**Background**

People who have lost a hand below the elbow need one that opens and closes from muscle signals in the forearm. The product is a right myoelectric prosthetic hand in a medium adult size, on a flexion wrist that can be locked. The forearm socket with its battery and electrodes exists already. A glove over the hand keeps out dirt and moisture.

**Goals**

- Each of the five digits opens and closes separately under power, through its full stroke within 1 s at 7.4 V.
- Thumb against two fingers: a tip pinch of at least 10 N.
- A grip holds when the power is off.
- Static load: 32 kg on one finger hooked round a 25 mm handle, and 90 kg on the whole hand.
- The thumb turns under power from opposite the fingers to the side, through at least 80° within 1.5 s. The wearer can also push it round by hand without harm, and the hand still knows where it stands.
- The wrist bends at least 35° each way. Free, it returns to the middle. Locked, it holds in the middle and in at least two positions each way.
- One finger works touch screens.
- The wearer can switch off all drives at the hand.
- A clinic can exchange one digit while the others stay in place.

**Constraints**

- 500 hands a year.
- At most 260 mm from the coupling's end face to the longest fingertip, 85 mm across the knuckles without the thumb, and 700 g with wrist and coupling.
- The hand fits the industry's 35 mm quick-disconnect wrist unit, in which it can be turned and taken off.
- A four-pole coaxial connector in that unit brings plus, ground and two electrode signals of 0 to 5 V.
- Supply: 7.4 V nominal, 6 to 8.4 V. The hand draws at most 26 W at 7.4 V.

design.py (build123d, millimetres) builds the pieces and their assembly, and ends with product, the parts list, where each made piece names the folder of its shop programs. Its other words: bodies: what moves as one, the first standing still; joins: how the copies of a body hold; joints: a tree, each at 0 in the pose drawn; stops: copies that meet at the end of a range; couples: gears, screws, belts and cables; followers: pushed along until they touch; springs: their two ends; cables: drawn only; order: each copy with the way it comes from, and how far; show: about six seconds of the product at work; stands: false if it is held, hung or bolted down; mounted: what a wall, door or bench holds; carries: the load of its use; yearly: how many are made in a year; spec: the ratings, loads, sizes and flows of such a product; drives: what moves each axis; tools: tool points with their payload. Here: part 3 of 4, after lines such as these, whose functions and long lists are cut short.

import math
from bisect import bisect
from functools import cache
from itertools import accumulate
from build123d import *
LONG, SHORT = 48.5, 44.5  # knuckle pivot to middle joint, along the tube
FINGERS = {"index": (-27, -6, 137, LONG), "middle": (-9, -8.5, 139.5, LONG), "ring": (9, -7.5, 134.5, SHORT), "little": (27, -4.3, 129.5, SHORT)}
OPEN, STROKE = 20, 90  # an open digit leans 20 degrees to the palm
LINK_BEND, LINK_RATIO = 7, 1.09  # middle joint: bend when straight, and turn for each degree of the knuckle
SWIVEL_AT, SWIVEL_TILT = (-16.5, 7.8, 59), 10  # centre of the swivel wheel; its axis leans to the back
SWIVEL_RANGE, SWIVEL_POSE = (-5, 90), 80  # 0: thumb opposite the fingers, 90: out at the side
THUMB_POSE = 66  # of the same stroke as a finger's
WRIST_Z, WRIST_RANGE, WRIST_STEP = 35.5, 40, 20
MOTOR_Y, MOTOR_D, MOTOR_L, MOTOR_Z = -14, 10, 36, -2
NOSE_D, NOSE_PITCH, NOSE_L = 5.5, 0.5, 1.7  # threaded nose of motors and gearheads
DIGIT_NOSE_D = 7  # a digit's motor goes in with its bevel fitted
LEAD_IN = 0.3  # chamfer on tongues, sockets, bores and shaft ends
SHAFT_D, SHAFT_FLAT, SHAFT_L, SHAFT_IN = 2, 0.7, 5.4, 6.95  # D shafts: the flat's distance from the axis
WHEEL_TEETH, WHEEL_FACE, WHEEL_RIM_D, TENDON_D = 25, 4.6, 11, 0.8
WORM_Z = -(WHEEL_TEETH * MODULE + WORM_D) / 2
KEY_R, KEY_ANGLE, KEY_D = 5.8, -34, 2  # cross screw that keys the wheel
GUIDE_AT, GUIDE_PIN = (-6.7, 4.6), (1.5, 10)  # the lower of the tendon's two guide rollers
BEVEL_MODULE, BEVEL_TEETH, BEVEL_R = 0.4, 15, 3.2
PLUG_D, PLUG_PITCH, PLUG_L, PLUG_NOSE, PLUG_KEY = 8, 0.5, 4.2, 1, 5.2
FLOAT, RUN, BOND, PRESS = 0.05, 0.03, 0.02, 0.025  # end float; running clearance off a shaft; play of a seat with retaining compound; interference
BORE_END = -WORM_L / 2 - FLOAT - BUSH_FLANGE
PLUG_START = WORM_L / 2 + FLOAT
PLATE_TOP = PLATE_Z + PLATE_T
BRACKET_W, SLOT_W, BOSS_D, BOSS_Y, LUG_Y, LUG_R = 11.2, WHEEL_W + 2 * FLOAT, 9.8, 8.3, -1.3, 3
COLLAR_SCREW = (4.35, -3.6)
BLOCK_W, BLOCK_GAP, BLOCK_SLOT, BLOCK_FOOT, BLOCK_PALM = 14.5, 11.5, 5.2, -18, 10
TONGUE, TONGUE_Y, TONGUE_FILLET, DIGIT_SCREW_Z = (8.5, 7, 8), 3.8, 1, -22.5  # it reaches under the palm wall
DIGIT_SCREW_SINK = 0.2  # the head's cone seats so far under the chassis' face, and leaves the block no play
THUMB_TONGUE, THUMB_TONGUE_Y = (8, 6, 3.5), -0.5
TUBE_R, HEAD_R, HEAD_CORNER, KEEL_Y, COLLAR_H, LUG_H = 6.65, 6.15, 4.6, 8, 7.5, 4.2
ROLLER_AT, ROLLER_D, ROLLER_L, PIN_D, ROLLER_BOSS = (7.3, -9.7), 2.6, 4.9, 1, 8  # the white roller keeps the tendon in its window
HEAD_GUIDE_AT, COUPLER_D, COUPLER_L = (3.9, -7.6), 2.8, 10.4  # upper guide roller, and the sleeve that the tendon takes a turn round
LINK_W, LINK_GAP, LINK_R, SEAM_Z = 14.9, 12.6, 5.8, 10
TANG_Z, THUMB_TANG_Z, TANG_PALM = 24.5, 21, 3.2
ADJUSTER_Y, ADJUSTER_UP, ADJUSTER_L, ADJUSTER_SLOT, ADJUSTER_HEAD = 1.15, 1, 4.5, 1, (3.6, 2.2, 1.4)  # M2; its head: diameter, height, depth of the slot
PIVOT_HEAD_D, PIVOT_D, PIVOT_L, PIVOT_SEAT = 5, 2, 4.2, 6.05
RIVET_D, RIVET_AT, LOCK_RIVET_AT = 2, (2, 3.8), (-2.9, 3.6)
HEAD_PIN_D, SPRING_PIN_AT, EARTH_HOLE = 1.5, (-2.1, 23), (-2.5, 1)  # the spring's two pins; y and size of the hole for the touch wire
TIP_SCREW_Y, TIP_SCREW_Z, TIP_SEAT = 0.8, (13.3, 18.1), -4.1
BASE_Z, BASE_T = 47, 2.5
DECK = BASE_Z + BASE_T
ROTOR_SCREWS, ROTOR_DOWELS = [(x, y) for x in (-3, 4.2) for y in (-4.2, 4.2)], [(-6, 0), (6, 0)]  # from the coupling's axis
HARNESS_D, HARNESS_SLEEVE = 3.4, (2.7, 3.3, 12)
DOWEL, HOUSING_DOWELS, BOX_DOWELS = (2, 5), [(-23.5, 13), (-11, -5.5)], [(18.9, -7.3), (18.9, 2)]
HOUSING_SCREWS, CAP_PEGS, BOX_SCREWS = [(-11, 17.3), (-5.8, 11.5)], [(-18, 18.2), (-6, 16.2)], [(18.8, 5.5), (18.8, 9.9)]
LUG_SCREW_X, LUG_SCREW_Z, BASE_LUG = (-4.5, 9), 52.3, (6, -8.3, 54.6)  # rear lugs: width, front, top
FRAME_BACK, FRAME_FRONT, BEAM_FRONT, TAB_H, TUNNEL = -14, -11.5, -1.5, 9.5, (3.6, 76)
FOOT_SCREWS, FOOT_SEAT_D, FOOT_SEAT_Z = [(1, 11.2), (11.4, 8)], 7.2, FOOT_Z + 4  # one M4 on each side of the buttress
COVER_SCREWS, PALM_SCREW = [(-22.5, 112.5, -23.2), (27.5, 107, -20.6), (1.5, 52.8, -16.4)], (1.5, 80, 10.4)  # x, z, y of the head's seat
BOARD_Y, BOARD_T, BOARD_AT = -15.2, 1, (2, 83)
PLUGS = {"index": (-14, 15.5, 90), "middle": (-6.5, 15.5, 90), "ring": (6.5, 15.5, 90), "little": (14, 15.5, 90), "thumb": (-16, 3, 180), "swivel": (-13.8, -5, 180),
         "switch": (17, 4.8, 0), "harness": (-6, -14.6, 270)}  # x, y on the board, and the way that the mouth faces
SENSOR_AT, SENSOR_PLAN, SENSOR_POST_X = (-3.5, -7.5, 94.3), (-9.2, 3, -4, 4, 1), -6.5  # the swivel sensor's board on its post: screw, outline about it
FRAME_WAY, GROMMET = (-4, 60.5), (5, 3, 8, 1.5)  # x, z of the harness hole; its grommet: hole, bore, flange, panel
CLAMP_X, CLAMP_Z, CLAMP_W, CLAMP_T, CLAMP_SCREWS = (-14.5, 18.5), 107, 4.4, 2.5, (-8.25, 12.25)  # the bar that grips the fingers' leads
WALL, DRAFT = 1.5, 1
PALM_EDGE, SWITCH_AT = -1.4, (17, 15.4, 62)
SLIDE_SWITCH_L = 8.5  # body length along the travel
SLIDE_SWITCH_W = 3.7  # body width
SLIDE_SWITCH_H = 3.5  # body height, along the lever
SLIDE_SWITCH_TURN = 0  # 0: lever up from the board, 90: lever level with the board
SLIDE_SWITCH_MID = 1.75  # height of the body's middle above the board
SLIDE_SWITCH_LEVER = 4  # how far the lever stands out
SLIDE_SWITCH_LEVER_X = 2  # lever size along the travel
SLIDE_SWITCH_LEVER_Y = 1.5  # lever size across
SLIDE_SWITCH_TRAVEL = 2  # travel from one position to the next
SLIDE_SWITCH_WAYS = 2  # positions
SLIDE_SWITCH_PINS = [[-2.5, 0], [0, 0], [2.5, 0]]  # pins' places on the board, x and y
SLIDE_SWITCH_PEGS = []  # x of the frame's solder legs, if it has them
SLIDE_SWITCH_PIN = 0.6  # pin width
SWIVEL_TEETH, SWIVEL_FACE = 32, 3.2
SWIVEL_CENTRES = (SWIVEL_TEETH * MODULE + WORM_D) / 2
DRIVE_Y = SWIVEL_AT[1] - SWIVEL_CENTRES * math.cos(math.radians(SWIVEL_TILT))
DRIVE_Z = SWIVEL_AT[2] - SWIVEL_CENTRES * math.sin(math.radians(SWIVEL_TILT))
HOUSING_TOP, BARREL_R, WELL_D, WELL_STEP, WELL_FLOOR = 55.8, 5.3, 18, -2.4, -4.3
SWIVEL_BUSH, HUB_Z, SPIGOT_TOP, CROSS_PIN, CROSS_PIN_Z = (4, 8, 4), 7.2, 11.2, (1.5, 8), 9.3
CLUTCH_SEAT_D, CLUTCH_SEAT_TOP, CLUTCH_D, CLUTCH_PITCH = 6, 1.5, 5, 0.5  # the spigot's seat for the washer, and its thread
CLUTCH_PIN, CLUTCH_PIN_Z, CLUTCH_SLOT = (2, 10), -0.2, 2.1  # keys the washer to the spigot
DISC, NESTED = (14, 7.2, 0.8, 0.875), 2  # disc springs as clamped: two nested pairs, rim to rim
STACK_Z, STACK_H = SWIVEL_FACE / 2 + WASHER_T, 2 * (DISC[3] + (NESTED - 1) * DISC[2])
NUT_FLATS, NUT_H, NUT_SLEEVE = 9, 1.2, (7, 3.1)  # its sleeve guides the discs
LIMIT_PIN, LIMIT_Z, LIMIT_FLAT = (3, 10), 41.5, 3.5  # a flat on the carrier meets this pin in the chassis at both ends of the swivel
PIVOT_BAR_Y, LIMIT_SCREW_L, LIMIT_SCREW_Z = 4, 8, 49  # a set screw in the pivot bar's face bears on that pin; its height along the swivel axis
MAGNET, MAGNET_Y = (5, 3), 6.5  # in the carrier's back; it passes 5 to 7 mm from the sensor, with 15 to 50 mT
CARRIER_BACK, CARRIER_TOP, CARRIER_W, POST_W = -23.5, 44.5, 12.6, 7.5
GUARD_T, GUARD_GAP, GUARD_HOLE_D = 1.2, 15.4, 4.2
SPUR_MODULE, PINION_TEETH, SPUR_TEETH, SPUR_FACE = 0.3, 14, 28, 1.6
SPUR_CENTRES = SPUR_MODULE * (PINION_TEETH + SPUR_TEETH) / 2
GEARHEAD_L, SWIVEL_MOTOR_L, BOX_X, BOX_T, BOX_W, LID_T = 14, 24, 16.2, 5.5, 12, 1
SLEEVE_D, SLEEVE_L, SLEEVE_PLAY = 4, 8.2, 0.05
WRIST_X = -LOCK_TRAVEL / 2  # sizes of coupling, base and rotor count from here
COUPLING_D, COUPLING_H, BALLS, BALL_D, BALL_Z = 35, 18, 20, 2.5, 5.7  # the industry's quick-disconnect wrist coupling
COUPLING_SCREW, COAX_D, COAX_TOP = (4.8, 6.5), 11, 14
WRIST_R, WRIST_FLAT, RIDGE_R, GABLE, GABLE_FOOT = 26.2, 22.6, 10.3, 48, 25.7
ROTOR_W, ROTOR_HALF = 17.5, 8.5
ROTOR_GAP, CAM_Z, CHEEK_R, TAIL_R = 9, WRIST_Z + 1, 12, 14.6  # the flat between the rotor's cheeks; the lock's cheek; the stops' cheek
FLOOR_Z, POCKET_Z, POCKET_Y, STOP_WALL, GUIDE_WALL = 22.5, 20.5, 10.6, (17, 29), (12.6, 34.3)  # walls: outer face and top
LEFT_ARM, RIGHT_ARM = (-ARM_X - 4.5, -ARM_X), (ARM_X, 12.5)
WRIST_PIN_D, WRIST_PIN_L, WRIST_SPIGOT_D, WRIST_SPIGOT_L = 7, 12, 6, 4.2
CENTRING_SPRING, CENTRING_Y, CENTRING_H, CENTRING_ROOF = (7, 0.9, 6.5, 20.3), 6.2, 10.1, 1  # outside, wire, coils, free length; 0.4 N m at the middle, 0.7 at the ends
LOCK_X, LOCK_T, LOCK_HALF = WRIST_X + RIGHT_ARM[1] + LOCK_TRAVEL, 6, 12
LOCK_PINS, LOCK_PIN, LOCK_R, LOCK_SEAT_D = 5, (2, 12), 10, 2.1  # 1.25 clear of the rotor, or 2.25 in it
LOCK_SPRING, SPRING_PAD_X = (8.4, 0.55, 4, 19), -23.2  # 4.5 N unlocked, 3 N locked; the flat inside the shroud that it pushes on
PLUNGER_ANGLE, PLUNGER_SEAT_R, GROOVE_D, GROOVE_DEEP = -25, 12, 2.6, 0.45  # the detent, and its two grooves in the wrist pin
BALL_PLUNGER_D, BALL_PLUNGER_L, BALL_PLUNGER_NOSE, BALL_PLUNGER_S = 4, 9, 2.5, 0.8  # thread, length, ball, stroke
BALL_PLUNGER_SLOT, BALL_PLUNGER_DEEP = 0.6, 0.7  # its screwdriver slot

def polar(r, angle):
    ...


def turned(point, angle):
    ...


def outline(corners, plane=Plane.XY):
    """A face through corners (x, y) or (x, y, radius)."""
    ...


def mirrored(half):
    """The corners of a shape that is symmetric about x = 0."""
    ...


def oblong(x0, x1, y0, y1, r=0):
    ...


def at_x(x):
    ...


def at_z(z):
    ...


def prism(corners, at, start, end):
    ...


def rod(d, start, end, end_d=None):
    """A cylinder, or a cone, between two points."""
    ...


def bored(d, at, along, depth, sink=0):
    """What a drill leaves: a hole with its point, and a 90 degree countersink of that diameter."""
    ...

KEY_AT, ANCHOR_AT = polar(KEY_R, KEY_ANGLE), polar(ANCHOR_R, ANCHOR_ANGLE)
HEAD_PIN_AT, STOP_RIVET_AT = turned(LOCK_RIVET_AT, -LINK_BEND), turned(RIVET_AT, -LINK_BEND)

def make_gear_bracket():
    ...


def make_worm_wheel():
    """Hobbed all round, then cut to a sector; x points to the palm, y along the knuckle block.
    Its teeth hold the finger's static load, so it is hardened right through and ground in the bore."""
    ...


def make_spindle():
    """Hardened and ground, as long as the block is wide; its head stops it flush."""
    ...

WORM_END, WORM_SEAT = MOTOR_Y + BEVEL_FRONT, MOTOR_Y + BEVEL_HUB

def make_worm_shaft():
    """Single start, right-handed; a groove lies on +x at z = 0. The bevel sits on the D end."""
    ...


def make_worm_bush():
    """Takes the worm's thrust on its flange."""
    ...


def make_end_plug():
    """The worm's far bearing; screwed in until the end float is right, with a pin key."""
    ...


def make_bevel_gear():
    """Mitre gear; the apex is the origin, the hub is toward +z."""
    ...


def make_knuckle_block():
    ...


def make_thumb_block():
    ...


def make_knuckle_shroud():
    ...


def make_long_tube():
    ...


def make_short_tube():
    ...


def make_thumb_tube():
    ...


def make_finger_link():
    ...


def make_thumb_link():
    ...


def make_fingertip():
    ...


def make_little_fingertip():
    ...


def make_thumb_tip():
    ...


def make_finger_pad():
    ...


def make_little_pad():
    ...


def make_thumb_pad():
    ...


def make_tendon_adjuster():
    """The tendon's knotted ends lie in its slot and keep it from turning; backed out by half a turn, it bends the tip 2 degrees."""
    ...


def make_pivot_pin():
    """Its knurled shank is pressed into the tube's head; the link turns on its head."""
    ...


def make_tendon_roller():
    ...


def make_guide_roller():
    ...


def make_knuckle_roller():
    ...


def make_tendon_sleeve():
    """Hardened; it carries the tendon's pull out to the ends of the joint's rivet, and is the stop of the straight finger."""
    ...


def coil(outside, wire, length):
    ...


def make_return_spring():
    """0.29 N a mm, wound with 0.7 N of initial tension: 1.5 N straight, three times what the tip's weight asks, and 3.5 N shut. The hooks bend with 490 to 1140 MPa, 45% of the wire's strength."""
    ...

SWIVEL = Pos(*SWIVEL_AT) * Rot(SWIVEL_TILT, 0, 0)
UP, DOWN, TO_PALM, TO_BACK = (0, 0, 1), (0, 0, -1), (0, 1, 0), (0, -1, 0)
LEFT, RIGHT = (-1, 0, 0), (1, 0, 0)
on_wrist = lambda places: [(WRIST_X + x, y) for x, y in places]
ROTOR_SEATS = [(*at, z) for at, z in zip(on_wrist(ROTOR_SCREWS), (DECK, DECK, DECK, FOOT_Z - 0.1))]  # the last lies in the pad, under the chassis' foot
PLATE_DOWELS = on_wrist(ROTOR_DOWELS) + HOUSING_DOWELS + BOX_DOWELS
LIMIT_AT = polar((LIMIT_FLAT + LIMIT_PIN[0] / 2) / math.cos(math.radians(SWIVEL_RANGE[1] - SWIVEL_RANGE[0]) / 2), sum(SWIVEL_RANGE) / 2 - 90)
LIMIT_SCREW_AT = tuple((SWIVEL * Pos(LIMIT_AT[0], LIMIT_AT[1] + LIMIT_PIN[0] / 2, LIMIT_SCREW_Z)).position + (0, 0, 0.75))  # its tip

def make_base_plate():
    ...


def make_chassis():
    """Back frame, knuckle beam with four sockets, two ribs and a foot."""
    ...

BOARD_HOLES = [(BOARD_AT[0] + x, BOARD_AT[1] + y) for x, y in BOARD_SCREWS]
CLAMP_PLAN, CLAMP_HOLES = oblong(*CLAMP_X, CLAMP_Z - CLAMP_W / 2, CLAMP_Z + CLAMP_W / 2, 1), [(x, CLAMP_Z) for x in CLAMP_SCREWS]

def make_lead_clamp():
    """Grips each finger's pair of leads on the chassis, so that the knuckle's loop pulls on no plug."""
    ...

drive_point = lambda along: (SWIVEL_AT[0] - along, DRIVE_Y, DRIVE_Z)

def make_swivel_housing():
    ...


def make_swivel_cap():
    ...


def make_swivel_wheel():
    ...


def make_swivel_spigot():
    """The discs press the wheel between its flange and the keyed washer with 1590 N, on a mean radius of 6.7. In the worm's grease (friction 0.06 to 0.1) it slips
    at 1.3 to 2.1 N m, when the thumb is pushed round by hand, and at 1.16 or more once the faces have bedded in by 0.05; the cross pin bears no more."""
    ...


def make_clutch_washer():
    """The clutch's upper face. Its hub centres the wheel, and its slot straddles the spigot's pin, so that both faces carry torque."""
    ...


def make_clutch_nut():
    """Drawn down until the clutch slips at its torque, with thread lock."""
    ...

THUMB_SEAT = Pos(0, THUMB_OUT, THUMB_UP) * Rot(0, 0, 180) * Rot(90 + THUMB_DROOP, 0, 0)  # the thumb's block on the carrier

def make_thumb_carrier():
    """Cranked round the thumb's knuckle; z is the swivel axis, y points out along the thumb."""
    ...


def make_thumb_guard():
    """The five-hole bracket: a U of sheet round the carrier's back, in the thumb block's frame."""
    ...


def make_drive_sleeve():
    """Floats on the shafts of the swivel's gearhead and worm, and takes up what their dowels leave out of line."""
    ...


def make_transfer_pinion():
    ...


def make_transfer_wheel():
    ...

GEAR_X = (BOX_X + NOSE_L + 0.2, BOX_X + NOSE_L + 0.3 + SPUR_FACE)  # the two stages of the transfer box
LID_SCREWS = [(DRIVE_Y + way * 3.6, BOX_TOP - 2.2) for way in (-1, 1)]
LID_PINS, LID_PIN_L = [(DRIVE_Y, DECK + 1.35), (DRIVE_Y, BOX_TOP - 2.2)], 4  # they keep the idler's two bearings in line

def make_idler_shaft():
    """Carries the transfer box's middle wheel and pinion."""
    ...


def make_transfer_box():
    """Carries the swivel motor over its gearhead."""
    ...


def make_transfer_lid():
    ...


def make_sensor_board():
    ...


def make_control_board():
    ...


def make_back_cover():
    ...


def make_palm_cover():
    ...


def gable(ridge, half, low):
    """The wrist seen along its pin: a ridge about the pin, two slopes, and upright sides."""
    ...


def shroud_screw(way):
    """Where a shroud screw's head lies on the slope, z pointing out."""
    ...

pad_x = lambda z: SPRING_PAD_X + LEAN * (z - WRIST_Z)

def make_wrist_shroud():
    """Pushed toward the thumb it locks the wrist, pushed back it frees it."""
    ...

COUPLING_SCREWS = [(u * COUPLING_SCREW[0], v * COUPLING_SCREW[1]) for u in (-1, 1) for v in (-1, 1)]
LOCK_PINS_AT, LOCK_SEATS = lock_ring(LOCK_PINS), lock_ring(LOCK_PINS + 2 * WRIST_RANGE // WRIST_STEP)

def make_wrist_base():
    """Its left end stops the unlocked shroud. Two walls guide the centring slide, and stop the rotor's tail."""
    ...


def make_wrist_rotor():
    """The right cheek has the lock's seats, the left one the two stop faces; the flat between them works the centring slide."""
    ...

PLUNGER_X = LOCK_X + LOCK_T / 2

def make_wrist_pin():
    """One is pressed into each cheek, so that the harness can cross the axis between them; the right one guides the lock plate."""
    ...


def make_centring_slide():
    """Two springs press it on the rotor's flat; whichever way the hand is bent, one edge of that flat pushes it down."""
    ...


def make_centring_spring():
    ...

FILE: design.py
def plunger_at(r):
    """On the detent's line, so far from the wrist's axis; z points to that axis."""
    y, z = polar(r, PLUNGER_ANGLE)
    return Location(Plane((PLUNGER_X, y, WRIST_Z + z), x_dir=RIGHT, z_dir=(0, -y, -z)))


def make_lock_plate():
    """Carries the shroud and the five lock pins, and slides on the right wrist pin; a ball plunger holds it in or out."""
    slope, foot = math.radians(PLUNGER_ANGLE), FLOOR_Z + 0.2
    facet = [(LOCK_HALF, WRIST_Z + (PLUNGER_SEAT_R - LOCK_HALF * math.cos(slope)) / math.sin(slope)), ((PLUNGER_SEAT_R - (foot - WRIST_Z) * math.sin(slope)) / math.cos(slope), foot)]
    eave, ridge = gable(RIDGE_R - WALL, LOCK_HALF, foot)[2:4]
    with BuildPart() as plate:
        extrude(outline(mirrored([*facet[::-1], eave, ridge]), at_x(LOCK_X)), LOCK_T)
        add(bored(WRIST_PIN_D + BOND, (LOCK_X, 0, WRIST_Z), RIGHT, LOCK_T, sink=WRIST_PIN_D + 2 * LEAD_IN), mode=Mode.SUBTRACT)
        add([bored(LOCK_PIN[0] + BOND, (LOCK_X, *at), RIGHT, LOCK_T) for at in LOCK_PINS_AT], mode=Mode.SUBTRACT)
        add([plunger_at(PLUNGER_SEAT_R) * bored(BALL_PLUNGER_D, (0, 0, 0), UP, 10), *[shroud_screw(way) * bored(2, (0, 0, -WALL), DOWN, 5) for way in (-1, 1)]], mode=Mode.SUBTRACT)
    return plate.part


LOCK_SPRING_L = round(WRIST_X + LEFT_ARM[0] - pad_x(WRIST_Z + LOCK_SPRING[0] / 2), 2)


def make_lock_spring():
    return coil(*LOCK_SPRING[:2], LOCK_SPRING_L)


# ---------------------------------------------------------------- bought parts
HEADS = {"ISO7045": {1.6: (3.2, 1.3), 2: (4, 1.6), 2.5: (5, 2.1)}, "ISO7380": {2.5: (4.7, 1.4), 3: (5.7, 1.65)}, "ISO10642": {2: (4.5, 1.24), 2.5: (5.6, 1.55), 3: (6.7, 1.86)},
         "ISO14581": {3: (5.5, 1.25)}, "ISO4762": {4: (7, 4)}}


def screw(kind, d, length):
    """Cap screws have a hexagon socket, the others a six-lobed one."""
    across, high = HEADS[kind][d]
    r, shank = across / 2, [(0, -length), (0.38 * d, -length), (d / 2, 0.12 * d - length)]
    head = {"ISO7045": [(d / 2, 0), (r, 0), (r, high, 0.55 * high), (0, high)], "ISO7380": [(d / 2, 0), (r, 0), (r, 0.2 * high), (0.62 * r, high, 0.9 * high), (0, high)],
            "ISO4762": [(d / 2, 0), (r, 0), (r, 0.9 * high), (0.9 * r, high), (0, high)]}.get(kind, [(d / 2, -high), (r, 0), (0, 0)])
    with BuildPart() as part:
        revolve(outline(shank + head, Plane.XZ), Axis.Z)
        with BuildSketch(at_z(head[-1][1])):
            if kind == "ISO4762":
                RegularPolygon(0.375 * d, 6, major_radius=False)
            else:
                Circle(0.46 * d)
                with PolarLocations(0.5 * d, 6):
                    Circle(0.18 * d, mode=Mode.SUBTRACT)
        extrude(amount=-0.6 * high, mode=Mode.SUBTRACT)
    return part.part


def dowel(d, length):
    with BuildPart() as pin:
        Cylinder(d / 2, length, align=(Align.CENTER, Align.CENTER, Align.MIN))
        chamfer(pin.edges().filter_by(GeomType.CIRCLE), d / 10)
    return pin.part


def spring_pin(d, length, slotted=True):
    with BuildPart() as pin:
        add(dowel(d, length))
        Cylinder(0.3 * d, 2 * length, mode=Mode.SUBTRACT)
        if slotted:
            Box(d, 0.1 * d, 2 * length, align=(Align.MIN, Align.CENTER, Align.CENTER), mode=Mode.SUBTRACT)
    return pin.part


def make_grommet():
    hole, bore, flange, panel = GROMMET
    with BuildPart() as grommet:
        revolve(outline([(bore / 2, panel, 0.3), (flange / 2, panel, 0.6), (flange / 2, 0, 0.6), (hole / 2, 0), (hole / 2, -panel), (flange / 2, -panel, 0.6), (flange / 2, -2 * panel, 0.6),
                         (bore / 2, -2 * panel, 0.3)], Plane.XZ), Axis.Z)
    return grommet.part


def make_ball_plunger_body():
    r = BALL_PLUNGER_NOSE / 2
    lip = 0.12 * r
    opening = math.sqrt(r * r - max(0, r - BALL_PLUNGER_S - lip) ** 2) + 0.02
    with BuildPart() as body:
        with Locations((0, 0, -BALL_PLUNGER_L / 2)):
            Cylinder(BALL_PLUNGER_D / 2, BALL_PLUNGER_L)
        chamfer(body.edges().filter_by(GeomType.CIRCLE), 0.08 * BALL_PLUNGER_D)
        with Locations((0, 0, -lip / 2)):
            Cylinder(opening, lip, mode=Mode.SUBTRACT)  # rolled in, keeps the ball
        with Locations((0, 0, -lip - 0.3 * BALL_PLUNGER_L)):
            Cylinder(r + 0.05, 0.6 * BALL_PLUNGER_L, mode=Mode.SUBTRACT)  # room for the spring
        with Locations((0, 0, BALL_PLUNGER_DEEP / 2 - BALL_PLUNGER_L)):
            Box(2 * BALL_PLUNGER_D, BALL_PLUNGER_SLOT, BALL_PLUNGER_DEEP, mode=Mode.SUBTRACT)
    return body.part


def make_ball_plunger_ball():
    with BuildPart() as ball:
        with Locations((0, 0, BALL_PLUNGER_S - BALL_PLUNGER_NOSE / 2)):
            Sphere(BALL_PLUNGER_NOSE / 2)
    return ball.part


def ring(bore, outside, high):
    return coil(outside, (outside - bore) / 2, high)


def make_joint_rivet():
    r, head, high = RIVET_D / 2, 1.75, 1.2
    with BuildPart() as rivet:
        revolve(outline([(0, high), (1.25, high, 1.1), (head, 0), (r, 0), (r, -LINK_W), (head, -LINK_W), (1.25, -LINK_W - high, 1.1), (0, -LINK_W - high)], Plane.XZ), Axis.Z)
    return rivet.part


def can(length, nose=NOSE_D, terminals=True):
    """A 10 mm motor or gearhead: its face is z = 0, the threaded nose points to -z."""
    with BuildPart() as case:
        add([rod(MOTOR_D, (0, 0, 0), (0, 0, length)), rod(nose, (0, 0, -NOSE_L), (0, 0, length if terminals else length + NOSE_L))])
        add(rod(SHAFT_D + RUN, (0, 0, -NOSE_L), (0, 0, SHAFT_IN + FLOAT if terminals else length + NOSE_L)), mode=Mode.SUBTRACT)
        if terminals:
            with Locations((-3, 0, length), (3, 0, length)):
                Box(0.3, 1.2, 2.4)
    return case.part


def make_motor_shaft():
    with BuildPart() as shaft:
        add(rod(SHAFT_D, (0, 0, -SHAFT_L), (0, 0, SHAFT_IN)))
        chamfer(shaft.edges().sort_by(Axis.Z)[0], 0.25)
        extrude(outline(oblong(SHAFT_FLAT, 2, -2, 2), at_z(-SHAFT_L)), SHAFT_L - NOSE_L - 0.1, mode=Mode.SUBTRACT)
    return shaft.part


def make_magnet():
    with BuildPart() as magnet:
        Cylinder(MAGNET[0] / 2, MAGNET[1], align=(Align.CENTER, Align.CENTER, Align.MIN))
    return magnet.part


def make_clutch_spring():
    outside, bore, thick, high = DISC
    with BuildPart() as disc:
        under = [(bore / 2, high - thick), (bore / 2 + 0.8, high - thick), (outside / 2 - 0.8, 0), (outside / 2, 0)]
        revolve(outline(under + [(r, z + thick) for r, z in under[::-1]], Plane.XZ), Axis.Z)
    return disc.part


def make_pivot_screw():
    """Set screw with a dog point, which is the thumb carrier's upper pivot."""
    with BuildPart() as part:
        revolve(outline([(0, -3), (1.05, -3), (1.25, -2.8), (1.25, 0), (1.7, 0), (2, 0.3), (2, 12.7), (1.7, 13), (0, 13)], Plane.XZ), Axis.Z)
        with BuildSketch(at_z(13)):
            RegularPolygon(1, 6, major_radius=False)
        extrude(amount=-2, mode=Mode.SUBTRACT)
    return part.part


def make_limit_screw():
    with BuildPart() as part:
        revolve(outline([(0, -LIMIT_SCREW_L), (0.75, -LIMIT_SCREW_L), (1, 0.25 - LIMIT_SCREW_L), (1, 0), (0, 0)], Plane.XZ), Axis.Z)
        with BuildSketch():
            RegularPolygon(0.45, 6, major_radius=False)
        extrude(amount=-1.5, mode=Mode.SUBTRACT)
    return part.part


def make_slide_switch_body():
    run = SLIDE_SWITCH_TRAVEL * (SLIDE_SWITCH_WAYS - 1)
    with BuildPart() as body:
        with Locations(Location((0, 0, SLIDE_SWITCH_MID), (SLIDE_SWITCH_TURN, 0, 0))):
            Box(SLIDE_SWITCH_L - 0.4, SLIDE_SWITCH_W - 0.4, SLIDE_SWITCH_H)  # base
            with Locations((0, 0, 0.4)):
                Box(SLIDE_SWITCH_L, SLIDE_SWITCH_W, SLIDE_SWITCH_H - 0.8)  # steel frame folded round it
            with Locations((0, 0, SLIDE_SWITCH_H / 2)):
                Box(SLIDE_SWITCH_LEVER_X + run + 0.2, SLIDE_SWITCH_LEVER_Y + 0.2, 2, mode=Mode.SUBTRACT)
        with Locations(*[(x, y, -1.2) for x, y in SLIDE_SWITCH_PINS]):
            Box(SLIDE_SWITCH_PIN, 0.4, 4)
        for x in SLIDE_SWITCH_PEGS:
            with Locations((x, 0, -1)):
                Box(0.3, 1.1, 4)
    return body.part


def make_slide_switch_lever():
    with BuildPart() as lever:
        with Locations(Location((-SLIDE_SWITCH_TRAVEL * (SLIDE_SWITCH_WAYS - 1) / 2, 0, SLIDE_SWITCH_MID), (SLIDE_SWITCH_TURN, 0, 0))):
            with Locations((0, 0, SLIDE_SWITCH_H / 2 - 0.95)):
                Box(SLIDE_SWITCH_LEVER_X, SLIDE_SWITCH_LEVER_Y, SLIDE_SWITCH_LEVER + 0.95, align=(Align.CENTER, Align.CENTER, Align.MIN))
    return lever.part


CORE_R, CAGE_Z, DETENT_Z, RELEASE_Z = 13.5, (1.5, 7.6), 14.4, (11.2, 12.6)


def crown(z, high, r0, r1, count):
    """Radial teeth on a ring's face."""
    return [Rot(0, 0, 360 * k / count) * prism([(-1.1, z), (1.1, z), (0.4, z + high), (-0.4, z + high)], at_x, r0, r1) for k in range(count)]


def make_coupling_core():
    r = COUPLING_D / 2
    with BuildPart() as core:
        revolve(outline([(COAX_D / 2, 0.7), (14.6, 0.7), (15.6, CAGE_Z[0] - 0.05), (CORE_R, CAGE_Z[0] - 0.05), (CORE_R, DETENT_Z), (r - 0.2, DETENT_Z), (r - 0.2, COUPLING_H), (COAX_D / 2, COUPLING_H)], Plane.XZ), Axis.Z)
        add(crown(0.7, -0.7, 11, 14.4, 12))
        add([rod(3, (*at, COUPLING_H - 7), (*at, COUPLING_H)) for at in COUPLING_SCREWS], mode=Mode.SUBTRACT)
    return core.part


def release_step():
    """The stepped face between the release ring and the detent ring."""
    return [rod(40, (0, 0, 0), (0, 0, RELEASE_Z[0])), prism(oblong(-20, -4.5, -20, 20), at_z, 0, RELEASE_Z[1])]


def make_detent_ring():
    with BuildPart() as part:
        add(Pos(0, 0, RELEASE_Z[0]) * ring(2 * CORE_R + 0.06, COUPLING_D, DETENT_Z - RELEASE_Z[0]))
        add([Pos(0.1, 0, 0.1) * s for s in release_step()] + crown(DETENT_Z, -0.7, 15.5, 18, 30), mode=Mode.SUBTRACT)
    return part.part


def make_release_ring():
    with BuildPart() as part:
        add(release_step())
        add(Pos(0, 0, CAGE_Z[1]) * ring(2 * CORE_R + 0.06, COUPLING_D, 6), mode=Mode.INTERSECT)
    return part.part


BALL_R = COUPLING_D / 2 - 0.9


def make_ball_cage():
    with BuildPart() as cage:
        add(Pos(0, 0, CAGE_Z[0]) * ring(2 * CORE_R + 0.06, COUPLING_D - 0.6, CAGE_Z[1] - CAGE_Z[0] - 0.05))
        pocket = prism(oblong(-1.27, 1.27, BALL_Z - 1.27, 10, 1.2), at_x, BALL_R - 1.27, 19)
        add([Rot(0, 0, 360 * k / BALLS) * pocket for k in range(BALLS)], mode=Mode.SUBTRACT)
    return cage.part


def make_coaxial_socket():
    with BuildPart() as socket:
        revolve(outline([(4.5, 1), ((COAX_D + PRESS) / 2, 1), ((COAX_D + PRESS) / 2, COAX_TOP), (0, COAX_TOP), (0, 12), (1.5, 12), (1.5, 9), (2.5, 9), (2.5, 6), (3.5, 6), (3.5, 3), (4.5, 3)], Plane.XZ), Axis.Z)
    return socket.part


# ---------------------------------------------------------------- where things lie
DIGITS = [*FINGERS, "thumb"]
CARRIER = SWIVEL * Rot(0, 0, SWIVEL_POSE)
BLOCK = {name: Pos(x, y, z) for name, (x, y, z, _) in FINGERS.items()} | {"thumb": CARRIER * THUMB_SEAT}
LEANS = dict.fromkeys(FINGERS, OPEN) | {"thumb": OPEN + THUMB_POSE}
LENGTH = {name: row[3] for name, row in FINGERS.items()} | {"thumb": SHORT}
TUBE = {name: BLOCK[name] * Rot(-LEANS[name], 0, 0) for name in DIGITS}
HEAD = {name: TUBE[name] * Pos(0, MOTOR_Y, LENGTH[name]) for name in DIGITS}
LINK = {name: HEAD[name] * Rot(-LINK_BEND, 0, 0) for name in DIGITS}
WORM_TURN = {name: -WHEEL_TEETH * (KEY_ANGLE - 270 + LEANS[name]) for name in DIGITS}
WORM_LINE = {name: TUBE[name] * Location(Plane((0, 0, WORM_Z), x_dir=UP, z_dir=TO_PALM)) for name in DIGITS}
WORM = {name: WORM_LINE[name] * Rot(0, 0, WORM_TURN[name]) for name in DIGITS}
MOTOR = {name: TUBE[name] * Pos(0, MOTOR_Y, MOTOR_Z) for name in DIGITS}
ROTOR = {name: MOTOR[name] * Rot(0, 0, 90 + 180 / BEVEL_TEETH - WORM_TURN[name]) for name in DIGITS}
SWIVEL_LINE = SWIVEL * Location(Plane((0, -SWIVEL_CENTRES, 0), x_dir=TO_PALM, z_dir=(-1, 0, 0)))
SWIVEL_WORM = SWIVEL_LINE * Rot(0, 0, SWIVEL_TEETH * (SWIVEL_POSE - 270))
GEARHEAD_FACE = SWIVEL_AT[0] - BOX_X + GEARHEAD_L
SWITCH = Pos(*SWITCH_AT) * Rot(-90, 0, 0) * Pos(0, 0, -SLIDE_SWITCH_H)
across = lambda x, at, way=1: Pos(x, *at) * Rot(0, 90 * way, 0)  # z along +x or -x
facing = lambda x, y, z, way=-1: Pos(x, y, z) * Rot(-90 * way, 0, 0)  # z along +y or -y
BOARD, SENSOR = facing(BOARD_AT[0], BOARD_Y, BOARD_AT[1]), facing(*SENSOR_AT, 1)
transfer = lambda x, level, turn=0: Location(Plane((x, DRIVE_Y, DRIVE_Z + level * SPUR_CENTRES), x_dir=UP, z_dir=(1, 0, 0))) * Rot(0, 0, turn)
MESH = 180 / PINION_TEETH
FLIP = Rot(180, 0, 0)
LOWER_GUIDES, UPPER_GUIDES = ([place[name] * across(0, at) for name in FINGERS] for place, at in ((TUBE, GUIDE_AT), (HEAD, HEAD_GUIDE_AT)))
WRIST = Pos(WRIST_X, 0, 0)
PIN_R = (WRIST_PIN_D - RUN) / 2
PLUNGER = plunger_at(PIN_R + 0.15)
BALL_IN = BALL_PLUNGER_S - 0.15 - GROOVE_DEEP  # how far the plunger's ball is pushed in, in a groove
CENTRING_SEATS = [(0, y, POCKET_Z) for y in (-CENTRING_Y, CENTRING_Y)]
spring_way = Vector(0, *SPRING_PIN_AT) - Vector(0, *LOCK_RIVET_AT)
SPRING_AT = Location(Plane(Vector(0, *LOCK_RIVET_AT) - spring_way.normalized() * HEAD_PIN_D / 2, z_dir=spring_way))

if __name__ == "__main__":
    bracket, wheel, worm, bush, plug, bevel = make_gear_bracket(), make_worm_wheel(), make_worm_shaft(), make_worm_bush(), make_end_plug(), make_bevel_gear()
    block, shroud, long_tube, short_tube, link, tip = make_knuckle_block(), make_knuckle_shroud(), make_long_tube(), make_short_tube(), make_finger_link(), make_fingertip()
    gear_motor, shaft, pivot, roller, spring, rivet = can(MOTOR_L, DIGIT_NOSE_D), make_motor_shaft(), make_pivot_pin(), make_tendon_roller(), make_return_spring(), make_joint_rivet()
    pinion, spur, guide, sleeve, disc, ball = make_transfer_pinion(), make_transfer_wheel(), make_guide_roller(), make_tendon_sleeve(), make_clutch_spring(), Sphere(BALL_D / 2)
    spindle, knuckle_roller, adjuster, pad, wrist_pin, centring_spring = make_spindle(), make_knuckle_roller(), make_tendon_adjuster(), make_finger_pad(), make_wrist_pin(), make_centring_spring()
    harness_sleeve = ring(*HARNESS_SLEEVE)
    screw, dowel, spring_pin = cache(screw), cache(dowel), cache(spring_pin)
    discs = [Pos(0, 0, STACK_Z + STACK_H / 2) * side * Pos(0, 0, k * DISC[2]) for side, ks in ((FLIP, range(NESTED)[::-1]), (Location(), range(NESTED))) for k in ks]
    assembly = Compound(children=[
        WRIST * make_ball_cage(),  # Ball cage-1
        *[WRIST * Pos(*polar(BALL_R, 360 * k / BALLS), BALL_Z) * ball for k in range(BALLS)],  # Coupling ball
        WRIST * make_coupling_core(),  # Coupling core-1
        WRIST * make_detent_ring(),  # Detent ring-1
        WRIST * make_release_ring(),  # Release ring-1
        WRIST * make_coaxial_socket(),  # Coaxial socket-1
        WRIST * make_wrist_base(),  # Wrist base-1
        *[WRIST * Pos(*at, POCKET_Z - 0.1) * screw("ISO10642", 3, 8) for at in COUPLING_SCREWS],  # Coupling screw
        *[WRIST * Pos(*at) * centring_spring for at in CENTRING_SEATS],  # Centring spring
        WRIST * make_centring_slide(),  # Centring slide-1
        WRIST * make_wrist_rotor(),  # Wrist rotor-1
        *[WRIST * across(way * ROTOR_W / 2, (0, WRIST_Z), way) * wrist_pin for way in (-1, 1)],  # Wrist pin
        Location() * make_lock_plate(),  # Lock plate-1
        *[across(LOCK_X + LOCK_T, at, -1) * dowel(*LOCK_PIN) for at in LOCK_PINS_AT],  # Lock pin
        WRIST * across(LEFT_ARM[0], (0, WRIST_Z), -1) * make_lock_spring(),  # Lock spring-1
        PLUNGER * make_ball_plunger_body(),  # Plunger body-1
        PLUNGER * Pos(0, 0, -BALL_IN) * make_ball_plunger_ball(),  # Plunger ball-1
        Location() * make_wrist_shroud(),  # Wrist shroud-1
        *[shroud_screw(way) * screw("ISO10642", 2, 5) for way in (-1, 1)],  # Shroud screw
        Location() * make_base_plate(),  # Base plate-1

        *[Pos(*at, DECK - DOWEL[1]) * dowel(*DOWEL) for at in on_wrist(ROTOR_DOWELS)],  # Dowel
        *[Pos(*at, BASE_Z) * dowel(*DOWEL) for at in HOUSING_DOWELS + BOX_DOWELS],  # Dowel
        *[Pos(*at) * screw("ISO10642", 3, 8) for at in ROTOR_SEATS[:3]],  # Rotor screw
        Pos(*ROTOR_SEATS[3]) * screw("ISO10642", 3, 12),  # Long rotor screw-1
        *[WRIST * Pos(0, 0, z) * harness_sleeve for z in (WRIST_Z + 2.5, COUPLING_H - 0.5)],  # Harness sleeve
        Location() * make_swivel_housing(),  # Swivel housing-1
        *[Pos(*at, BASE_Z) * FLIP * screw("ISO10642", 2.5, 6) for at in HOUSING_SCREWS],  # Frame screw
        *[facing(x, FRAME_BACK, LUG_SCREW_Z) * screw("ISO10642", 2.5, 6) for x in LUG_SCREW_X],  # Frame screw
        *[Pos(*at, FOOT_SEAT_Z) * screw("ISO4762", 4, 10) for at in FOOT_SCREWS],  # Foot screw
        Location() * make_chassis(),  # Chassis-1
        facing(FRAME_WAY[0], FRAME_FRONT - GROMMET[3], FRAME_WAY[1]) * make_grommet(),  # Grommet-1
        SWIVEL * Pos(0, 0, WELL_FLOOR - SWIVEL_BUSH[2]) * ring(*SWIVEL_BUSH),  # Swivel bush-1
        CARRIER * make_swivel_spigot(),  # Swivel spigot-1
        CARRIER * make_swivel_wheel(),  # Swivel wheel-1
        SWIVEL * Pos(*LIMIT_AT, LIMIT_Z) * dowel(*LIMIT_PIN),  # Limit pin-1
        facing(*LIMIT_SCREW_AT, 1) * Pos(0, 0, LIMIT_SCREW_L) * make_limit_screw(),  # Limit screw-1
        CARRIER * facing(0, CLUTCH_PIN[1] / 2, CLUTCH_PIN_Z) * dowel(*CLUTCH_PIN),  # Clutch pin-1
        CARRIER * make_clutch_washer(),  # Clutch washer-1
        *[CARRIER * place * disc for place in discs],  # Clutch spring
        CARRIER * Pos(0, 0, STACK_Z + STACK_H) * make_clutch_nut(),  # Clutch nut-1
        Location() * make_swivel_cap(),  # Swivel cap-1
        CARRIER * make_thumb_carrier(),  # Thumb carrier-1
        CARRIER * across(-CROSS_PIN[1] / 2, (0, CROSS_PIN_Z)) * spring_pin(*CROSS_PIN),  # Cross pin-1
        BLOCK["thumb"] * Pos(0, MAGNET_Y, CARRIER_BACK) * make_magnet(),  # Magnet-1
        SENSOR * make_sensor_board(),  # Sensor board-1
        SENSOR * Pos(0, 0, BOARD_T) * screw("ISO7045", 2, 4),  # Sensor screw-1
        SWIVEL * Pos(0, 0, CARRIER_TOP + FLOAT) * make_pivot_screw(),  # Pivot screw-1
        BLOCK["thumb"] * make_thumb_guard(),  # Thumb guard-1
        SWIVEL_WORM * Pos(0, 0, WORM_SEAT - SLEEVE_L / 2) * make_drive_sleeve(),  # Drive sleeve-1
        SWIVEL_LINE * Pos(0, 0, GEARHEAD_FACE) * FLIP * can(GEARHEAD_L, terminals=False),  # Gearhead-1
        SWIVEL_WORM * Pos(0, 0, GEARHEAD_FACE) * FLIP * shaft,  # Gearhead output-1
        transfer(BOX_X, 0) * FLIP * shaft,  # Gearhead input-1
        transfer(BOX_X, 2, 90) * FLIP * can(SWIVEL_MOTOR_L),  # Swivel motor-1
        transfer(BOX_X, 2, MESH) * FLIP * shaft,  # Swivel motor shaft-1
        Location() * make_transfer_box(),  # Transfer box-1
        Location() * make_transfer_lid(),  # Transfer lid-1
        transfer(BOX_X, 1, MESH) * make_idler_shaft(),  # Idler shaft-1
        *[transfer(x, level, MESH) * pinion for x, level in zip(GEAR_X, (2, 1))],  # Transfer pinion
        *[transfer(x, level, MESH * level) * spur for x, level in zip(GEAR_X, (1, 0))],  # Transfer wheel
        *[across(BOX_X + BOX_T + LID_T, at) * screw("ISO7045", 1.6, 4) for at in LID_SCREWS],  # Lid screw
        *[across(BOX_X + BOX_T + LID_T, at, -1) * spring_pin(PIN_D, LID_PIN_L, slotted=False) for at in LID_PINS],  # Lid pin
        *[Pos(*at, DECK + 2.5) * screw("ISO7045", 2, 5) for at in BOX_SCREWS],  # Box screw
        BOARD * make_control_board(),  # Control board-1
        *[facing(x, BOARD_Y - BOARD_T, z) * screw("ISO7045", 2, 4) for x, z in BOARD_HOLES],  # Board screw
        Location() * make_lead_clamp(),  # Lead clamp-1
        *[facing(x, BOARD_Y - CLAMP_T, z) * screw("ISO7045", 2, 6) for x, z in CLAMP_HOLES],  # Clamp screw
        Location() * make_back_cover(),  # Back cover-1
        *[facing(x, y, z) * screw("ISO7380", 2.5, 12) for x, z, y in COVER_SCREWS[:2]],  # Long cover screw
        facing(COVER_SCREWS[2][0], COVER_SCREWS[2][2], COVER_SCREWS[2][1]) * screw("ISO7380", 2.5, 5),  # Short cover screw-1
        facing(PALM_SCREW[0], PALM_SCREW[2], PALM_SCREW[1], 1) * screw("ISO7380", 2.5, 6),  # Cover screw-1
        Location() * make_palm_cover(),  # Palm cover-1
        SWITCH * make_slide_switch_body(),  # Switch body-1
        SWITCH * make_slide_switch_lever(),  # Switch lever-1
        *[BLOCK[name] * block for name in FINGERS],  # Knuckle block
        BLOCK["thumb"] * make_thumb_block(),  # Thumb block-1
        *[BLOCK[name] * facing(0, BLOCK_PALM - DIGIT_SCREW_SINK, DIGIT_SCREW_Z, 1) * screw("ISO14581", 3, 8) for name in FINGERS],  # Digit screw
        BLOCK["thumb"] * Pos(0, THUMB_TONGUE_Y, CARRIER_BACK - GUARD_T) * FLIP * screw("ISO7380", 3, 8),  # Thumb screw-1
        *[BLOCK[name] * Location(Plane.YZ) * wheel for name in DIGITS],  # Worm wheel
        *[BLOCK[name] * across(-BLOCK_W / 2, (0, 0), -1) * spindle for name in DIGITS],  # Spindle
        *[BLOCK[name] * across(-BLOCK_W / 2, KEY_AT, -1) * screw("ISO10642", KEY_D, 14) for name in DIGITS],  # Wheel screw
        *[TUBE[name] * bracket for name in DIGITS],  # Gear bracket
        *[place * worm for place in (*WORM.values(), SWIVEL_WORM)],  # Worm shaft
        *[line * Pos(0, 0, BORE_END) * bush for line in (*WORM_LINE.values(), SWIVEL_LINE)],  # Worm bush
        *[line * Pos(0, 0, PLUG_START) * plug for line in (*WORM_LINE.values(), SWIVEL_LINE)],  # End plug
        *[WORM[name] * Pos(0, 0, MOTOR_Y) * bevel for name in DIGITS],  # Bevel gear
        *[ROTOR[name] * Pos(0, 0, WORM_Z - MOTOR_Z) * bevel for name in DIGITS],  # Bevel gear
        *[MOTOR[name] * gear_motor for name in DIGITS],  # Gear motor
        *[ROTOR[name] * shaft for name in DIGITS],  # Gear motor shaft
        *[TUBE[name] * shroud for name in DIGITS],  # Knuckle shroud
        *[TUBE[name] * long_tube for name in DIGITS[:2]],  # Long tube
        *[TUBE[name] * short_tube for name in DIGITS[2:4]],  # Short tube
        TUBE["thumb"] * make_thumb_tube(),  # Thumb tube-1
        *[TUBE[name] * Pos(way * COLLAR_SCREW[0], COLLAR_SCREW[1], PLATE_TOP + LUG_H) * screw("ISO7045", 1.6, 8) for name in DIGITS for way in (-1, 1)],  # Collar screw
        *[HEAD[name] * across(way * PIVOT_SEAT, (0, 0), way) * pivot for name in DIGITS for way in (-1, 1)],  # Pivot pin
        *[place * knuckle_roller for place in LOWER_GUIDES],  # Knuckle roller
        *[place * guide for place in UPPER_GUIDES],  # Guide roller
        *[place * Pos(0, 0, -GUIDE_PIN[1] / 2) * spring_pin(*GUIDE_PIN, slotted=False) for pair in zip(LOWER_GUIDES, UPPER_GUIDES) for place in pair],  # Guide pin
        *[HEAD[name] * across(0, ROLLER_AT) * roller for name in FINGERS],  # Tendon roller
        *[HEAD[name] * across(-ROLLER_BOSS / 2, ROLLER_AT) * spring_pin(PIN_D, ROLLER_BOSS, slotted=False) for name in FINGERS],  # Roller pin
        *[HEAD[name] * across(-4, HEAD_PIN_AT) * spring_pin(HEAD_PIN_D, 8) for name in FINGERS],  # Head pin
        *[LINK[name] * link for name in FINGERS],  # Finger link
        LINK["thumb"] * make_thumb_link(),  # Thumb link-1
        *[LINK[name] * across(LINK_W / 2, RIVET_AT) * rivet for name in DIGITS],  # Joint rivet
        LINK["thumb"] * across(LINK_W / 2, LOCK_RIVET_AT) * rivet,  # Joint rivet-6
        *[LINK[name] * across(0, RIVET_AT) * sleeve for name in FINGERS],  # Tendon sleeve
        *[LINK[name] * SPRING_AT * spring for name in FINGERS],  # Return spring
        *[LINK[name] * across(-2.5, SPRING_PIN_AT) * spring_pin(PIN_D, 5, slotted=False) for name in FINGERS],  # Spring pin
        *[LINK[name] * Pos(0, ADJUSTER_Y, TANG_Z + ADJUSTER_UP) * adjuster for name in FINGERS],  # Tendon adjuster
        LINK["index"] * tip,  # Conductive fingertip-1
        *[LINK[name] * tip for name in ("middle", "ring")],  # Fingertip
        LINK["little"] * make_little_fingertip(),  # Little fingertip-1
        LINK["thumb"] * make_thumb_tip(),  # Thumb tip-1
        LINK["index"] * pad,  # Conductive pad-1
        *[LINK[name] * pad for name in ("middle", "ring")],  # Finger pad
        LINK["little"] * make_little_pad(),  # Little pad-1
        LINK["thumb"] * make_thumb_pad(),  # Thumb pad-1
        *[LINK[name] * across(TIP_SEAT, (TIP_SCREW_Y, z), -1) * screw("ISO7045", 2, 6) for name in DIGITS for z in TIP_SCREW_Z],  # Tip screw
    ])


# ---------------------------------------------------------------- the product
def point(place, *at):
    return [round(c, 3) for c in (place * Pos(*at)).position]


def way(place, *along):
    return [round(c, 5) for c in (place * Pos(*along)).position - place.position]


def numbered(name, count, first=1):
    return [f"{name}-{k}" for k in range(first, first + count)]


def made(folder, material, finish):
    return {"folder": folder, "material": material, "finish": finish}


def step(copies, source, travel):
    return {"put": [copies] if isinstance(copies, str) else copies, "from": list(source), "travel": travel}


def tapped(male, d, pitch, start, end):
    return {"male": male, "d": d, "pitch": pitch, "from": list(start), "to": list(end)}


def cable(d, finish, *stations):
    """Through stations (body, point); at each it heads from the station before to the one after."""
    spots = [Vector(at) for _, at in stations]
    legs = [(b - a).normalized() for a, b in zip(spots, spots[1:])]
    headings = [(a + b).normalized() for a, b in zip(legs[:1] + legs, legs + legs[-1:])]
    return {"d": d, "finish": finish, "through": [[body, list(at), [round(c, 3) for c in heading]] for (body, at), heading in zip(stations, headings)]}


def plugged(name, side, height=1.5, mouth=2.2):
    """The last two stations of a wire: before its plug on the board, and in it."""
    x, y, facing_to = PLUGS[name]
    return [("palm", point(BOARD * Pos(x, y, BOARD_T + height) * Rot(0, 0, facing_to), out, side, 0)) for out in (mouth + 2, mouth)]


ALLOY, BRONZE, GEAR_STEEL, NYLON, TUBE_NYLON = "aluminium 7075-T6", "phosphor bronze", "alloy steel 42CrMo4", "PA6-GF30", "PA6-GF50"
BRIGHT, BLACK, RUBBER, SILVERED = "aluminium", "#2b292b plastic", "#272526 rubber", "#ece2d8 paint"
COUPLING, PLUNGER_UNIT = "quick-disconnect wrist coupling 35 mm with ball ring and detent", "ball plunger M4 x 9, slot, steel, 4 to 9 N"
WINDING = "7.4 V, 32000 rpm free, 2.2 mN m an ampere, 1.6 ohm, 0.7 A steady"
GEAR_MOTOR, SWIVEL_MOTOR = f"DC gear motor 10 mm, {WINDING}, planetary head 64:1", f"coreless DC motor 10 x 24 mm, {WINDING}"
GEARHEAD, SLIDE_SWITCH = "planetary gearbox 10 mm, 16:1", "slide switch SPDT, 8.5 x 3.7, 2 mm travel, lever 4"
NOSE, DIGIT_NOSE = (tapped(True, d, NOSE_PITCH, (0, 0, 0), (0, 0, -NOSE_L)) for d in (NOSE_D, DIGIT_NOSE_D))
hard_dowel = lambda d, length: {"bought": f"hardened dowel pin {d} m6 x {length}, steel, ISO 8734", "material": "hardened steel, 60 HRC", "finish": "ground steel", "grams": round(0.0061 * d * d * length, 2)}

pieces = {
    "Gear bracket": made("gear_bracket", ALLOY, BRIGHT) | {"threads": [tapped(False, PLUG_D, PLUG_PITCH, (0, BOSS_Y, WORM_Z), (0, PLUG_START, WORM_Z))]},
    "Worm wheel": made("worm_wheel", GEAR_STEEL, "bronze"),  # 45 HRC, softer than its worm; plated with red brass, which keeps off rust and runs the flanks in
    "Spindle": made("spindle", "stainless steel 420", "steel"),
    "Worm shaft": made("worm_shaft", "stainless steel 420", "steel"),
    "Worm bush": made("worm_bush", BRONZE, "bronze"),
    "End plug": made("end_plug", BRONZE, "bronze") | {"threads": [tapped(True, PLUG_D, PLUG_PITCH, (0, 0, PLUG_NOSE), (0, 0, PLUG_L))]},
    "Bevel gear": made("bevel_gear", "stainless steel 420", "steel"),
    "Knuckle block": made("knuckle_block", ALLOY, BRIGHT),
    "Thumb block": made("thumb_block", ALLOY, BRIGHT),
    "Knuckle shroud": made("knuckle_shroud", "PA6", BLACK),
    "Long tube": made("long_tube", TUBE_NYLON, BLACK),
    "Short tube": made("short_tube", TUBE_NYLON, BLACK),
    "Thumb tube": made("thumb_tube", TUBE_NYLON, BLACK),
    "Finger link": made("finger_link", NYLON, BLACK),
    "Thumb link": made("thumb_link", NYLON, BLACK),
    "Fingertip": made("fingertip", NYLON, BLACK),
    "Conductive fingertip": made("conductive_fingertip", NYLON, SILVERED),  # its silver-filled coat runs on into the pocket
    "Little fingertip": made("little_fingertip", NYLON, BLACK),
    "Thumb tip": made("thumb_tip", NYLON, BLACK),
    "Finger pad": made("finger_pad", "TPE", RUBBER),
    "Conductive pad": made("conductive_pad", "TPE", SILVERED),
    "Little pad": made("little_pad", "TPE", RUBBER),
    "Thumb pad": made("thumb_pad", "TPE", RUBBER),
    "Pivot pin": made("pivot_pin", "stainless steel 303", "blackened steel"),
    "Tendon roller": made("tendon_roller", "acetal (POM)", "white plastic"),
    "Guide roller": made("guide_roller", "stainless steel 303", "steel"),
    "Knuckle roller": made("knuckle_roller", "stainless steel 303", "steel"),
    "Tendon adjuster": made("tendon_adjuster", "stainless steel 303", "steel") | {"threads": [tapped(True, 2, 0.4, (0, 0, -ADJUSTER_UP), (0, 0, -ADJUSTER_L))]},
    "Tendon sleeve": made("tendon_sleeve", "stainless steel 420", "steel"),
    "Return spring": made("return_spring", "spring steel", "steel"),  # music wire EN 10270-1 DH, 2550 MPa
    "Base plate": made("base_plate", ALLOY, BRIGHT),
    "Chassis": made("chassis", ALLOY, BRIGHT),
    "Swivel housing": made("swivel_housing", ALLOY, BRIGHT) | {"threads": [tapped(False, PLUG_D, PLUG_PITCH, drive_point(PLUG_START + PLUG_L), drive_point(PLUG_START))]},
    "Swivel cap": made("swivel_cap", "PA6", BLACK),
    "Swivel wheel": made("swivel_wheel", BRONZE, "bronze"),
    "Swivel spigot": made("swivel_spigot", "stainless steel 420", "steel") | {"threads": [tapped(True, CLUTCH_D, CLUTCH_PITCH, (0, 0, HUB_Z), (0, 0, STACK_Z))]},
    "Clutch washer": made("clutch_washer", "stainless steel 420", "steel"),
    "Clutch nut": made("clutch_nut", "stainless steel 303", "steel") | {"threads": [tapped(False, CLUTCH_D, CLUTCH_PITCH, (0, 0, NUT_H), (0, 0, -NUT_SLEEVE[1]))]},
    "Thumb carrier": made("thumb_carrier", ALLOY, BRIGHT),
    "Thumb guard": made("thumb_guard", "aluminium 5052-H32", BRIGHT),
    "Drive sleeve": made("drive_sleeve", "stainless steel 303", "steel"),
    "Transfer pinion": made("transfer_pinion", "stainless steel 303", "steel"),
    "Transfer wheel": made("transfer_wheel", "brass C360", "brass"),
    "Idler shaft": made("idler_shaft", "stainless steel 303", "steel"),
    "Transfer box": made("transfer_box", "brass C360", "brass"),
    "Transfer lid": made("transfer_lid", "brass C260", "brass"),
    "Control board": made("control_board", "FR4", "green plastic"),
    "Sensor board": made("sensor_board", "FR4", "green plastic"),
    "Lead clamp": made("lead_clamp", "acetal (POM)", "black plastic"),
    "Back cover": made("back_cover", NYLON, BLACK),
    "Palm cover": made("palm_cover", NYLON, BLACK),
    "Wrist shroud": made("wrist_shroud", "PC-ABS", "#141213 plastic"),
    "Wrist base": made("wrist_base", ALLOY, "black anodised aluminium"),
    "Wrist rotor": made("wrist_rotor", "stainless steel 420", "stainless steel"),
    "Wrist pin": made("wrist_pin", "stainless steel 420", "steel"),
    "Lock plate": made("lock_plate", ALLOY, "black anodised aluminium"),
    "Centring slide": made("centring_slide", "stainless steel 420", "steel"),
    "Centring spring": made("centring_spring", "spring steel", "steel"),
    "Lock spring": made("lock_spring", "stainless steel 304", "steel"),
    "Ball cage": {"bought": COUPLING, "material": "steel", "finish": "blackened steel", "grams": 14},
    "Coupling ball": {"bought": COUPLING, "material": "steel", "finish": "chrome", "grams": 0.06},
    "Coupling core": {"bought": COUPLING, "material": "aluminium", "finish": "#6b686b paint", "grams": 27,
                      "threads": [tapped(False, 3, 0.5, (*at, COUPLING_H), (*at, COUPLING_H - 7)) for at in COUPLING_SCREWS]},
    "Detent ring": {"bought": COUPLING, "material": "steel", "finish": "blackened steel", "grams": 8},
    "Release ring": {"bought": COUPLING, "material": "steel", "finish": "#5e5b5e paint", "grams": 12},
    "Coaxial socket": {"bought": "coaxial wrist socket, 4 poles, 12 V 5 A", "material": "brass", "finish": "black plastic", "grams": 4},
    "Gear motor": {"bought": GEAR_MOTOR, "material": "steel", "finish": "steel", "grams": 17.5, "threads": [DIGIT_NOSE]},
    "Gear motor shaft": {"bought": GEAR_MOTOR, "material": "steel", "finish": "steel", "grams": 0.26},
    "Gearhead": {"bought": GEARHEAD, "material": "steel", "finish": "steel", "grams": 6.5,
                 "threads": [tapped(True, NOSE_D, NOSE_PITCH, (0, 0, GEARHEAD_L), (0, 0, GEARHEAD_L + NOSE_L))]},
    "Gearhead output": {"bought": GEARHEAD, "material": "steel", "finish": "steel", "grams": 0.26},
    "Gearhead input": {"bought": GEARHEAD, "material": "steel", "finish": "steel", "grams": 0.26},
    "Swivel motor": {"bought": SWIVEL_MOTOR, "material": "steel", "finish": "blackened steel", "grams": 9.5, "threads": [NOSE]},
    "Swivel motor shaft": {"bought": SWIVEL_MOTOR, "material": "steel", "finish": "steel", "grams": 0.26},
    "Switch body": {"bought": SLIDE_SWITCH, "material": "zinc steel", "finish": "zinc steel", "grams": 0.24},
    "Switch lever": {"bought": SLIDE_SWITCH, "material": "pom", "finish": "black plastic", "grams": 0.04},
    "Swivel bush": {"bought": "sintered bronze bush 4 x 8 x 4", "material": "sintered bronze", "finish": "bronze", "grams": 1},
    "Clutch spring": {"bought": "disc spring DIN 2093 A, 14 x 7.2 x 0.8, 797 N", "material": "spring steel 51CrV4", "finish": "blackened steel", "grams": 0.71, "flexible": True},  # 1.1 high when free
    "Clutch pin": hard_dowel(*CLUTCH_PIN),
    "Lock pin": hard_dowel(*LOCK_PIN),
    "Limit pin": hard_dowel(*LIMIT_PIN),
    "Dowel": hard_dowel(*DOWEL),
    "Magnet": {"bought": "MAGNET 5x3"},
    "Plunger body": {"bought": PLUNGER_UNIT, "material": "mild steel", "finish": "blackened steel", "grams": 0.67,
                     "threads": [tapped(True, BALL_PLUNGER_D, 0.7, (0, 0, -BALL_PLUNGER_L), (0, 0, 0))]},
    "Plunger ball": {"bought": PLUNGER_UNIT, "material": "hardened steel", "finish": "hardened steel", "grams": 0.064},
    "Grommet": {"bought": "rubber grommet for a 5 mm hole, 5 x 3, 1.5 mm panel", "material": "rubber", "finish": "black rubber", "grams": 0.19, "flexible": True},
    "Harness sleeve": {"bought": "PVC cable sleeve 2.7 x 3.3, 12 long", "material": "PVC", "finish": "black plastic", "grams": 0.04, "flexible": True},
    "Pivot screw": {"bought": "set screw with dog point ISO 4028 M4x16", "material": "steel", "finish": "steel", "grams": 1.2, "threads": [tapped(True, 4, 0.7, (0, 0, 0), (0, 0, 13))]},
    **dict.fromkeys(("Head pin", "Cross pin"), {"bought": "slotted spring pin ISO 8752 1.5 x 8, heavy duty, 1.58 kN", "material": "spring steel", "finish": "blackened steel", "grams": 0.07, "flexible": True}),
    **{name: {"bought": f"coiled spring pin ISO 8750 {size}", "material": "spring steel", "finish": "blackened steel", "grams": grams, "flexible": True}
       for name, size, grams in (("Guide pin", "1.5 x 10", 0.09), ("Roller pin", "1 x 8", 0.03), ("Spring pin", "1 x 5", 0.02), ("Lid pin", "1 x 4", 0.02))},
    "Shroud screw": {"bought": "ISO10642 M2x5", "finish": "blackened steel"},
    "Collar screw": {"bought": "ISO7045 M1.6x8"},
    "Foot screw": {"bought": "ISO4762 M4x10", "finish": "blackened steel"},  # class 12.9, 3 N m, with thread lock
    "Rotor screw": {"bought": "ISO10642 M3x8", "finish": "steel"},  # class 10.9
    "Long rotor screw": {"bought": "ISO10642 M3x12", "finish": "steel"},  # class 10.9
    "Wheel screw": {"bought": "ISO10642 M2x14", "finish": "steel"},  # class 10.9
    "Digit screw": {"bought": "countersunk screw with T10 socket ISO 14581 M3 x 8, class 10.9", "material": "alloy steel", "finish": "steel", "grams": 0.45,
                    "threads": [tapped(True, 3, 0.5, (0, 0, -HEADS["ISO14581"][3][1]), (0, 0, -8))]},
    "Sensor screw": {"bought": "ISO7045 M2x4", "finish": "stainless steel"},  # A4, which leaves the magnet's field alone
    **{name: {"bought": standard, "finish": "steel"} for name, standard in {
        "Coupling screw": "ISO10642 M3x8", "Limit screw": "ISO4026 M2x8", "Frame screw": "ISO10642 M2.5x6", "Lid screw": "ISO7045 M1.6x4",
        "Box screw": "ISO7045 M2x5", "Board screw": "ISO7045 M2x4", "Long cover screw": "ISO7380 M2.5x12", "Cover screw": "ISO7380 M2.5x6", "Short cover screw": "ISO7380 M2.5x5",
        "Thumb screw": "ISO7380 M3x8", "Tip screw": "ISO7045 M2x6", "Clamp screw": "ISO7045 M2x6",
        "Joint rivet": f"RIVET {RIVET_D}x{LINK_W}"}.items()},
}

TUBES = dict(zip(DIGITS, numbered("Long tube", 2) + numbered("Short tube", 2) + ["Thumb tube-1"]))
LINKS = dict(zip(DIGITS, numbered("Finger link", 4) + ["Thumb link-1"]))
BLOCKS = dict(zip(DIGITS, numbered("Knuckle block", 4) + ["Thumb block-1"]))
TIPS = dict(zip(DIGITS, ["Conductive fingertip-1", "Fingertip-1", "Fingertip-2", "Little fingertip-1", "Thumb tip-1"]))
PADS = dict(zip(DIGITS, ["Conductive pad-1", "Finger pad-1", "Finger pad-2", "Little pad-1", "Thumb pad-1"]))
PLATE_SCREWS = [*numbered("Rotor screw", 3), "Long rotor screw-1"]
bodies = {
    "socket": ["Ball cage-1", *numbered("Coupling ball", BALLS), "Detent ring-1", "Release ring-1"],
    "wrist": ["Coupling core-1", "Coaxial socket-1", "Wrist base-1", *numbered("Coupling screw", 4), "Lock spring-1", "Harness sleeve-2"],
    "lock plate": ["Lock plate-1", *numbered("Lock pin", LOCK_PINS), "Plunger body-1", "Wrist shroud-1", *numbered("Shroud screw", 2)],
    "plunger ball": ["Plunger ball-1"],
    "centring slide": ["Centring slide-1", *numbered("Centring spring", 2)],
    "palm": ["Wrist rotor-1", *numbered("Wrist pin", 2), "Base plate-1", *numbered("Dowel", len(PLATE_DOWELS)), *PLATE_SCREWS, "Swivel housing-1", *numbered("Frame screw", 4),
             *numbered("Foot screw", 2), "Chassis-1", "Limit pin-1", "Limit screw-1", "Swivel bush-1", "Swivel cap-1", "Pivot screw-1", "Gearhead-1", "Swivel motor-1", "Transfer box-1", "Transfer lid-1",
             *numbered("Lid screw", 2), *numbered("Lid pin", 2), *numbered("Box screw", 2), "Control board-1", *numbered("Board screw", 3), "Lead clamp-1", *numbered("Clamp screw", 2),
             "Back cover-1", *numbered("Long cover screw", 2), "Short cover screw-1", "Cover screw-1", "Palm cover-1", "Switch body-1", *numbered("Digit screw", 4),
             "Worm bush-6", "End plug-6", "Harness sleeve-1", "Grommet-1", "Sensor board-1", "Sensor screw-1"],
    "switch lever": ["Switch lever-1"],
    "thumb carrier": ["Swivel spigot-1", "Swivel wheel-1", "Clutch pin-1", "Clutch washer-1", *numbered("Clutch spring", 2 * NESTED), "Clutch nut-1", "Thumb carrier-1", "Cross pin-1",
                      "Magnet-1", "Thumb guard-1", "Thumb screw-1"],  # the wheel can slip in its clutch
    "swivel worm": ["Worm shaft-6", "Drive sleeve-1", "Gearhead output-1"],
    "gearhead input": ["Gearhead input-1", "Transfer wheel-2"],
    "idler": ["Idler shaft-1", "Transfer wheel-1", "Transfer pinion-2"],
    "swivel rotor": ["Swivel motor shaft-1", "Transfer pinion-1"],
}

CAM_DROP = CAM_Z - WRIST_Z - turned((-ROTOR_HALF, CAM_Z - WRIST_Z), WRIST_RANGE)[1]
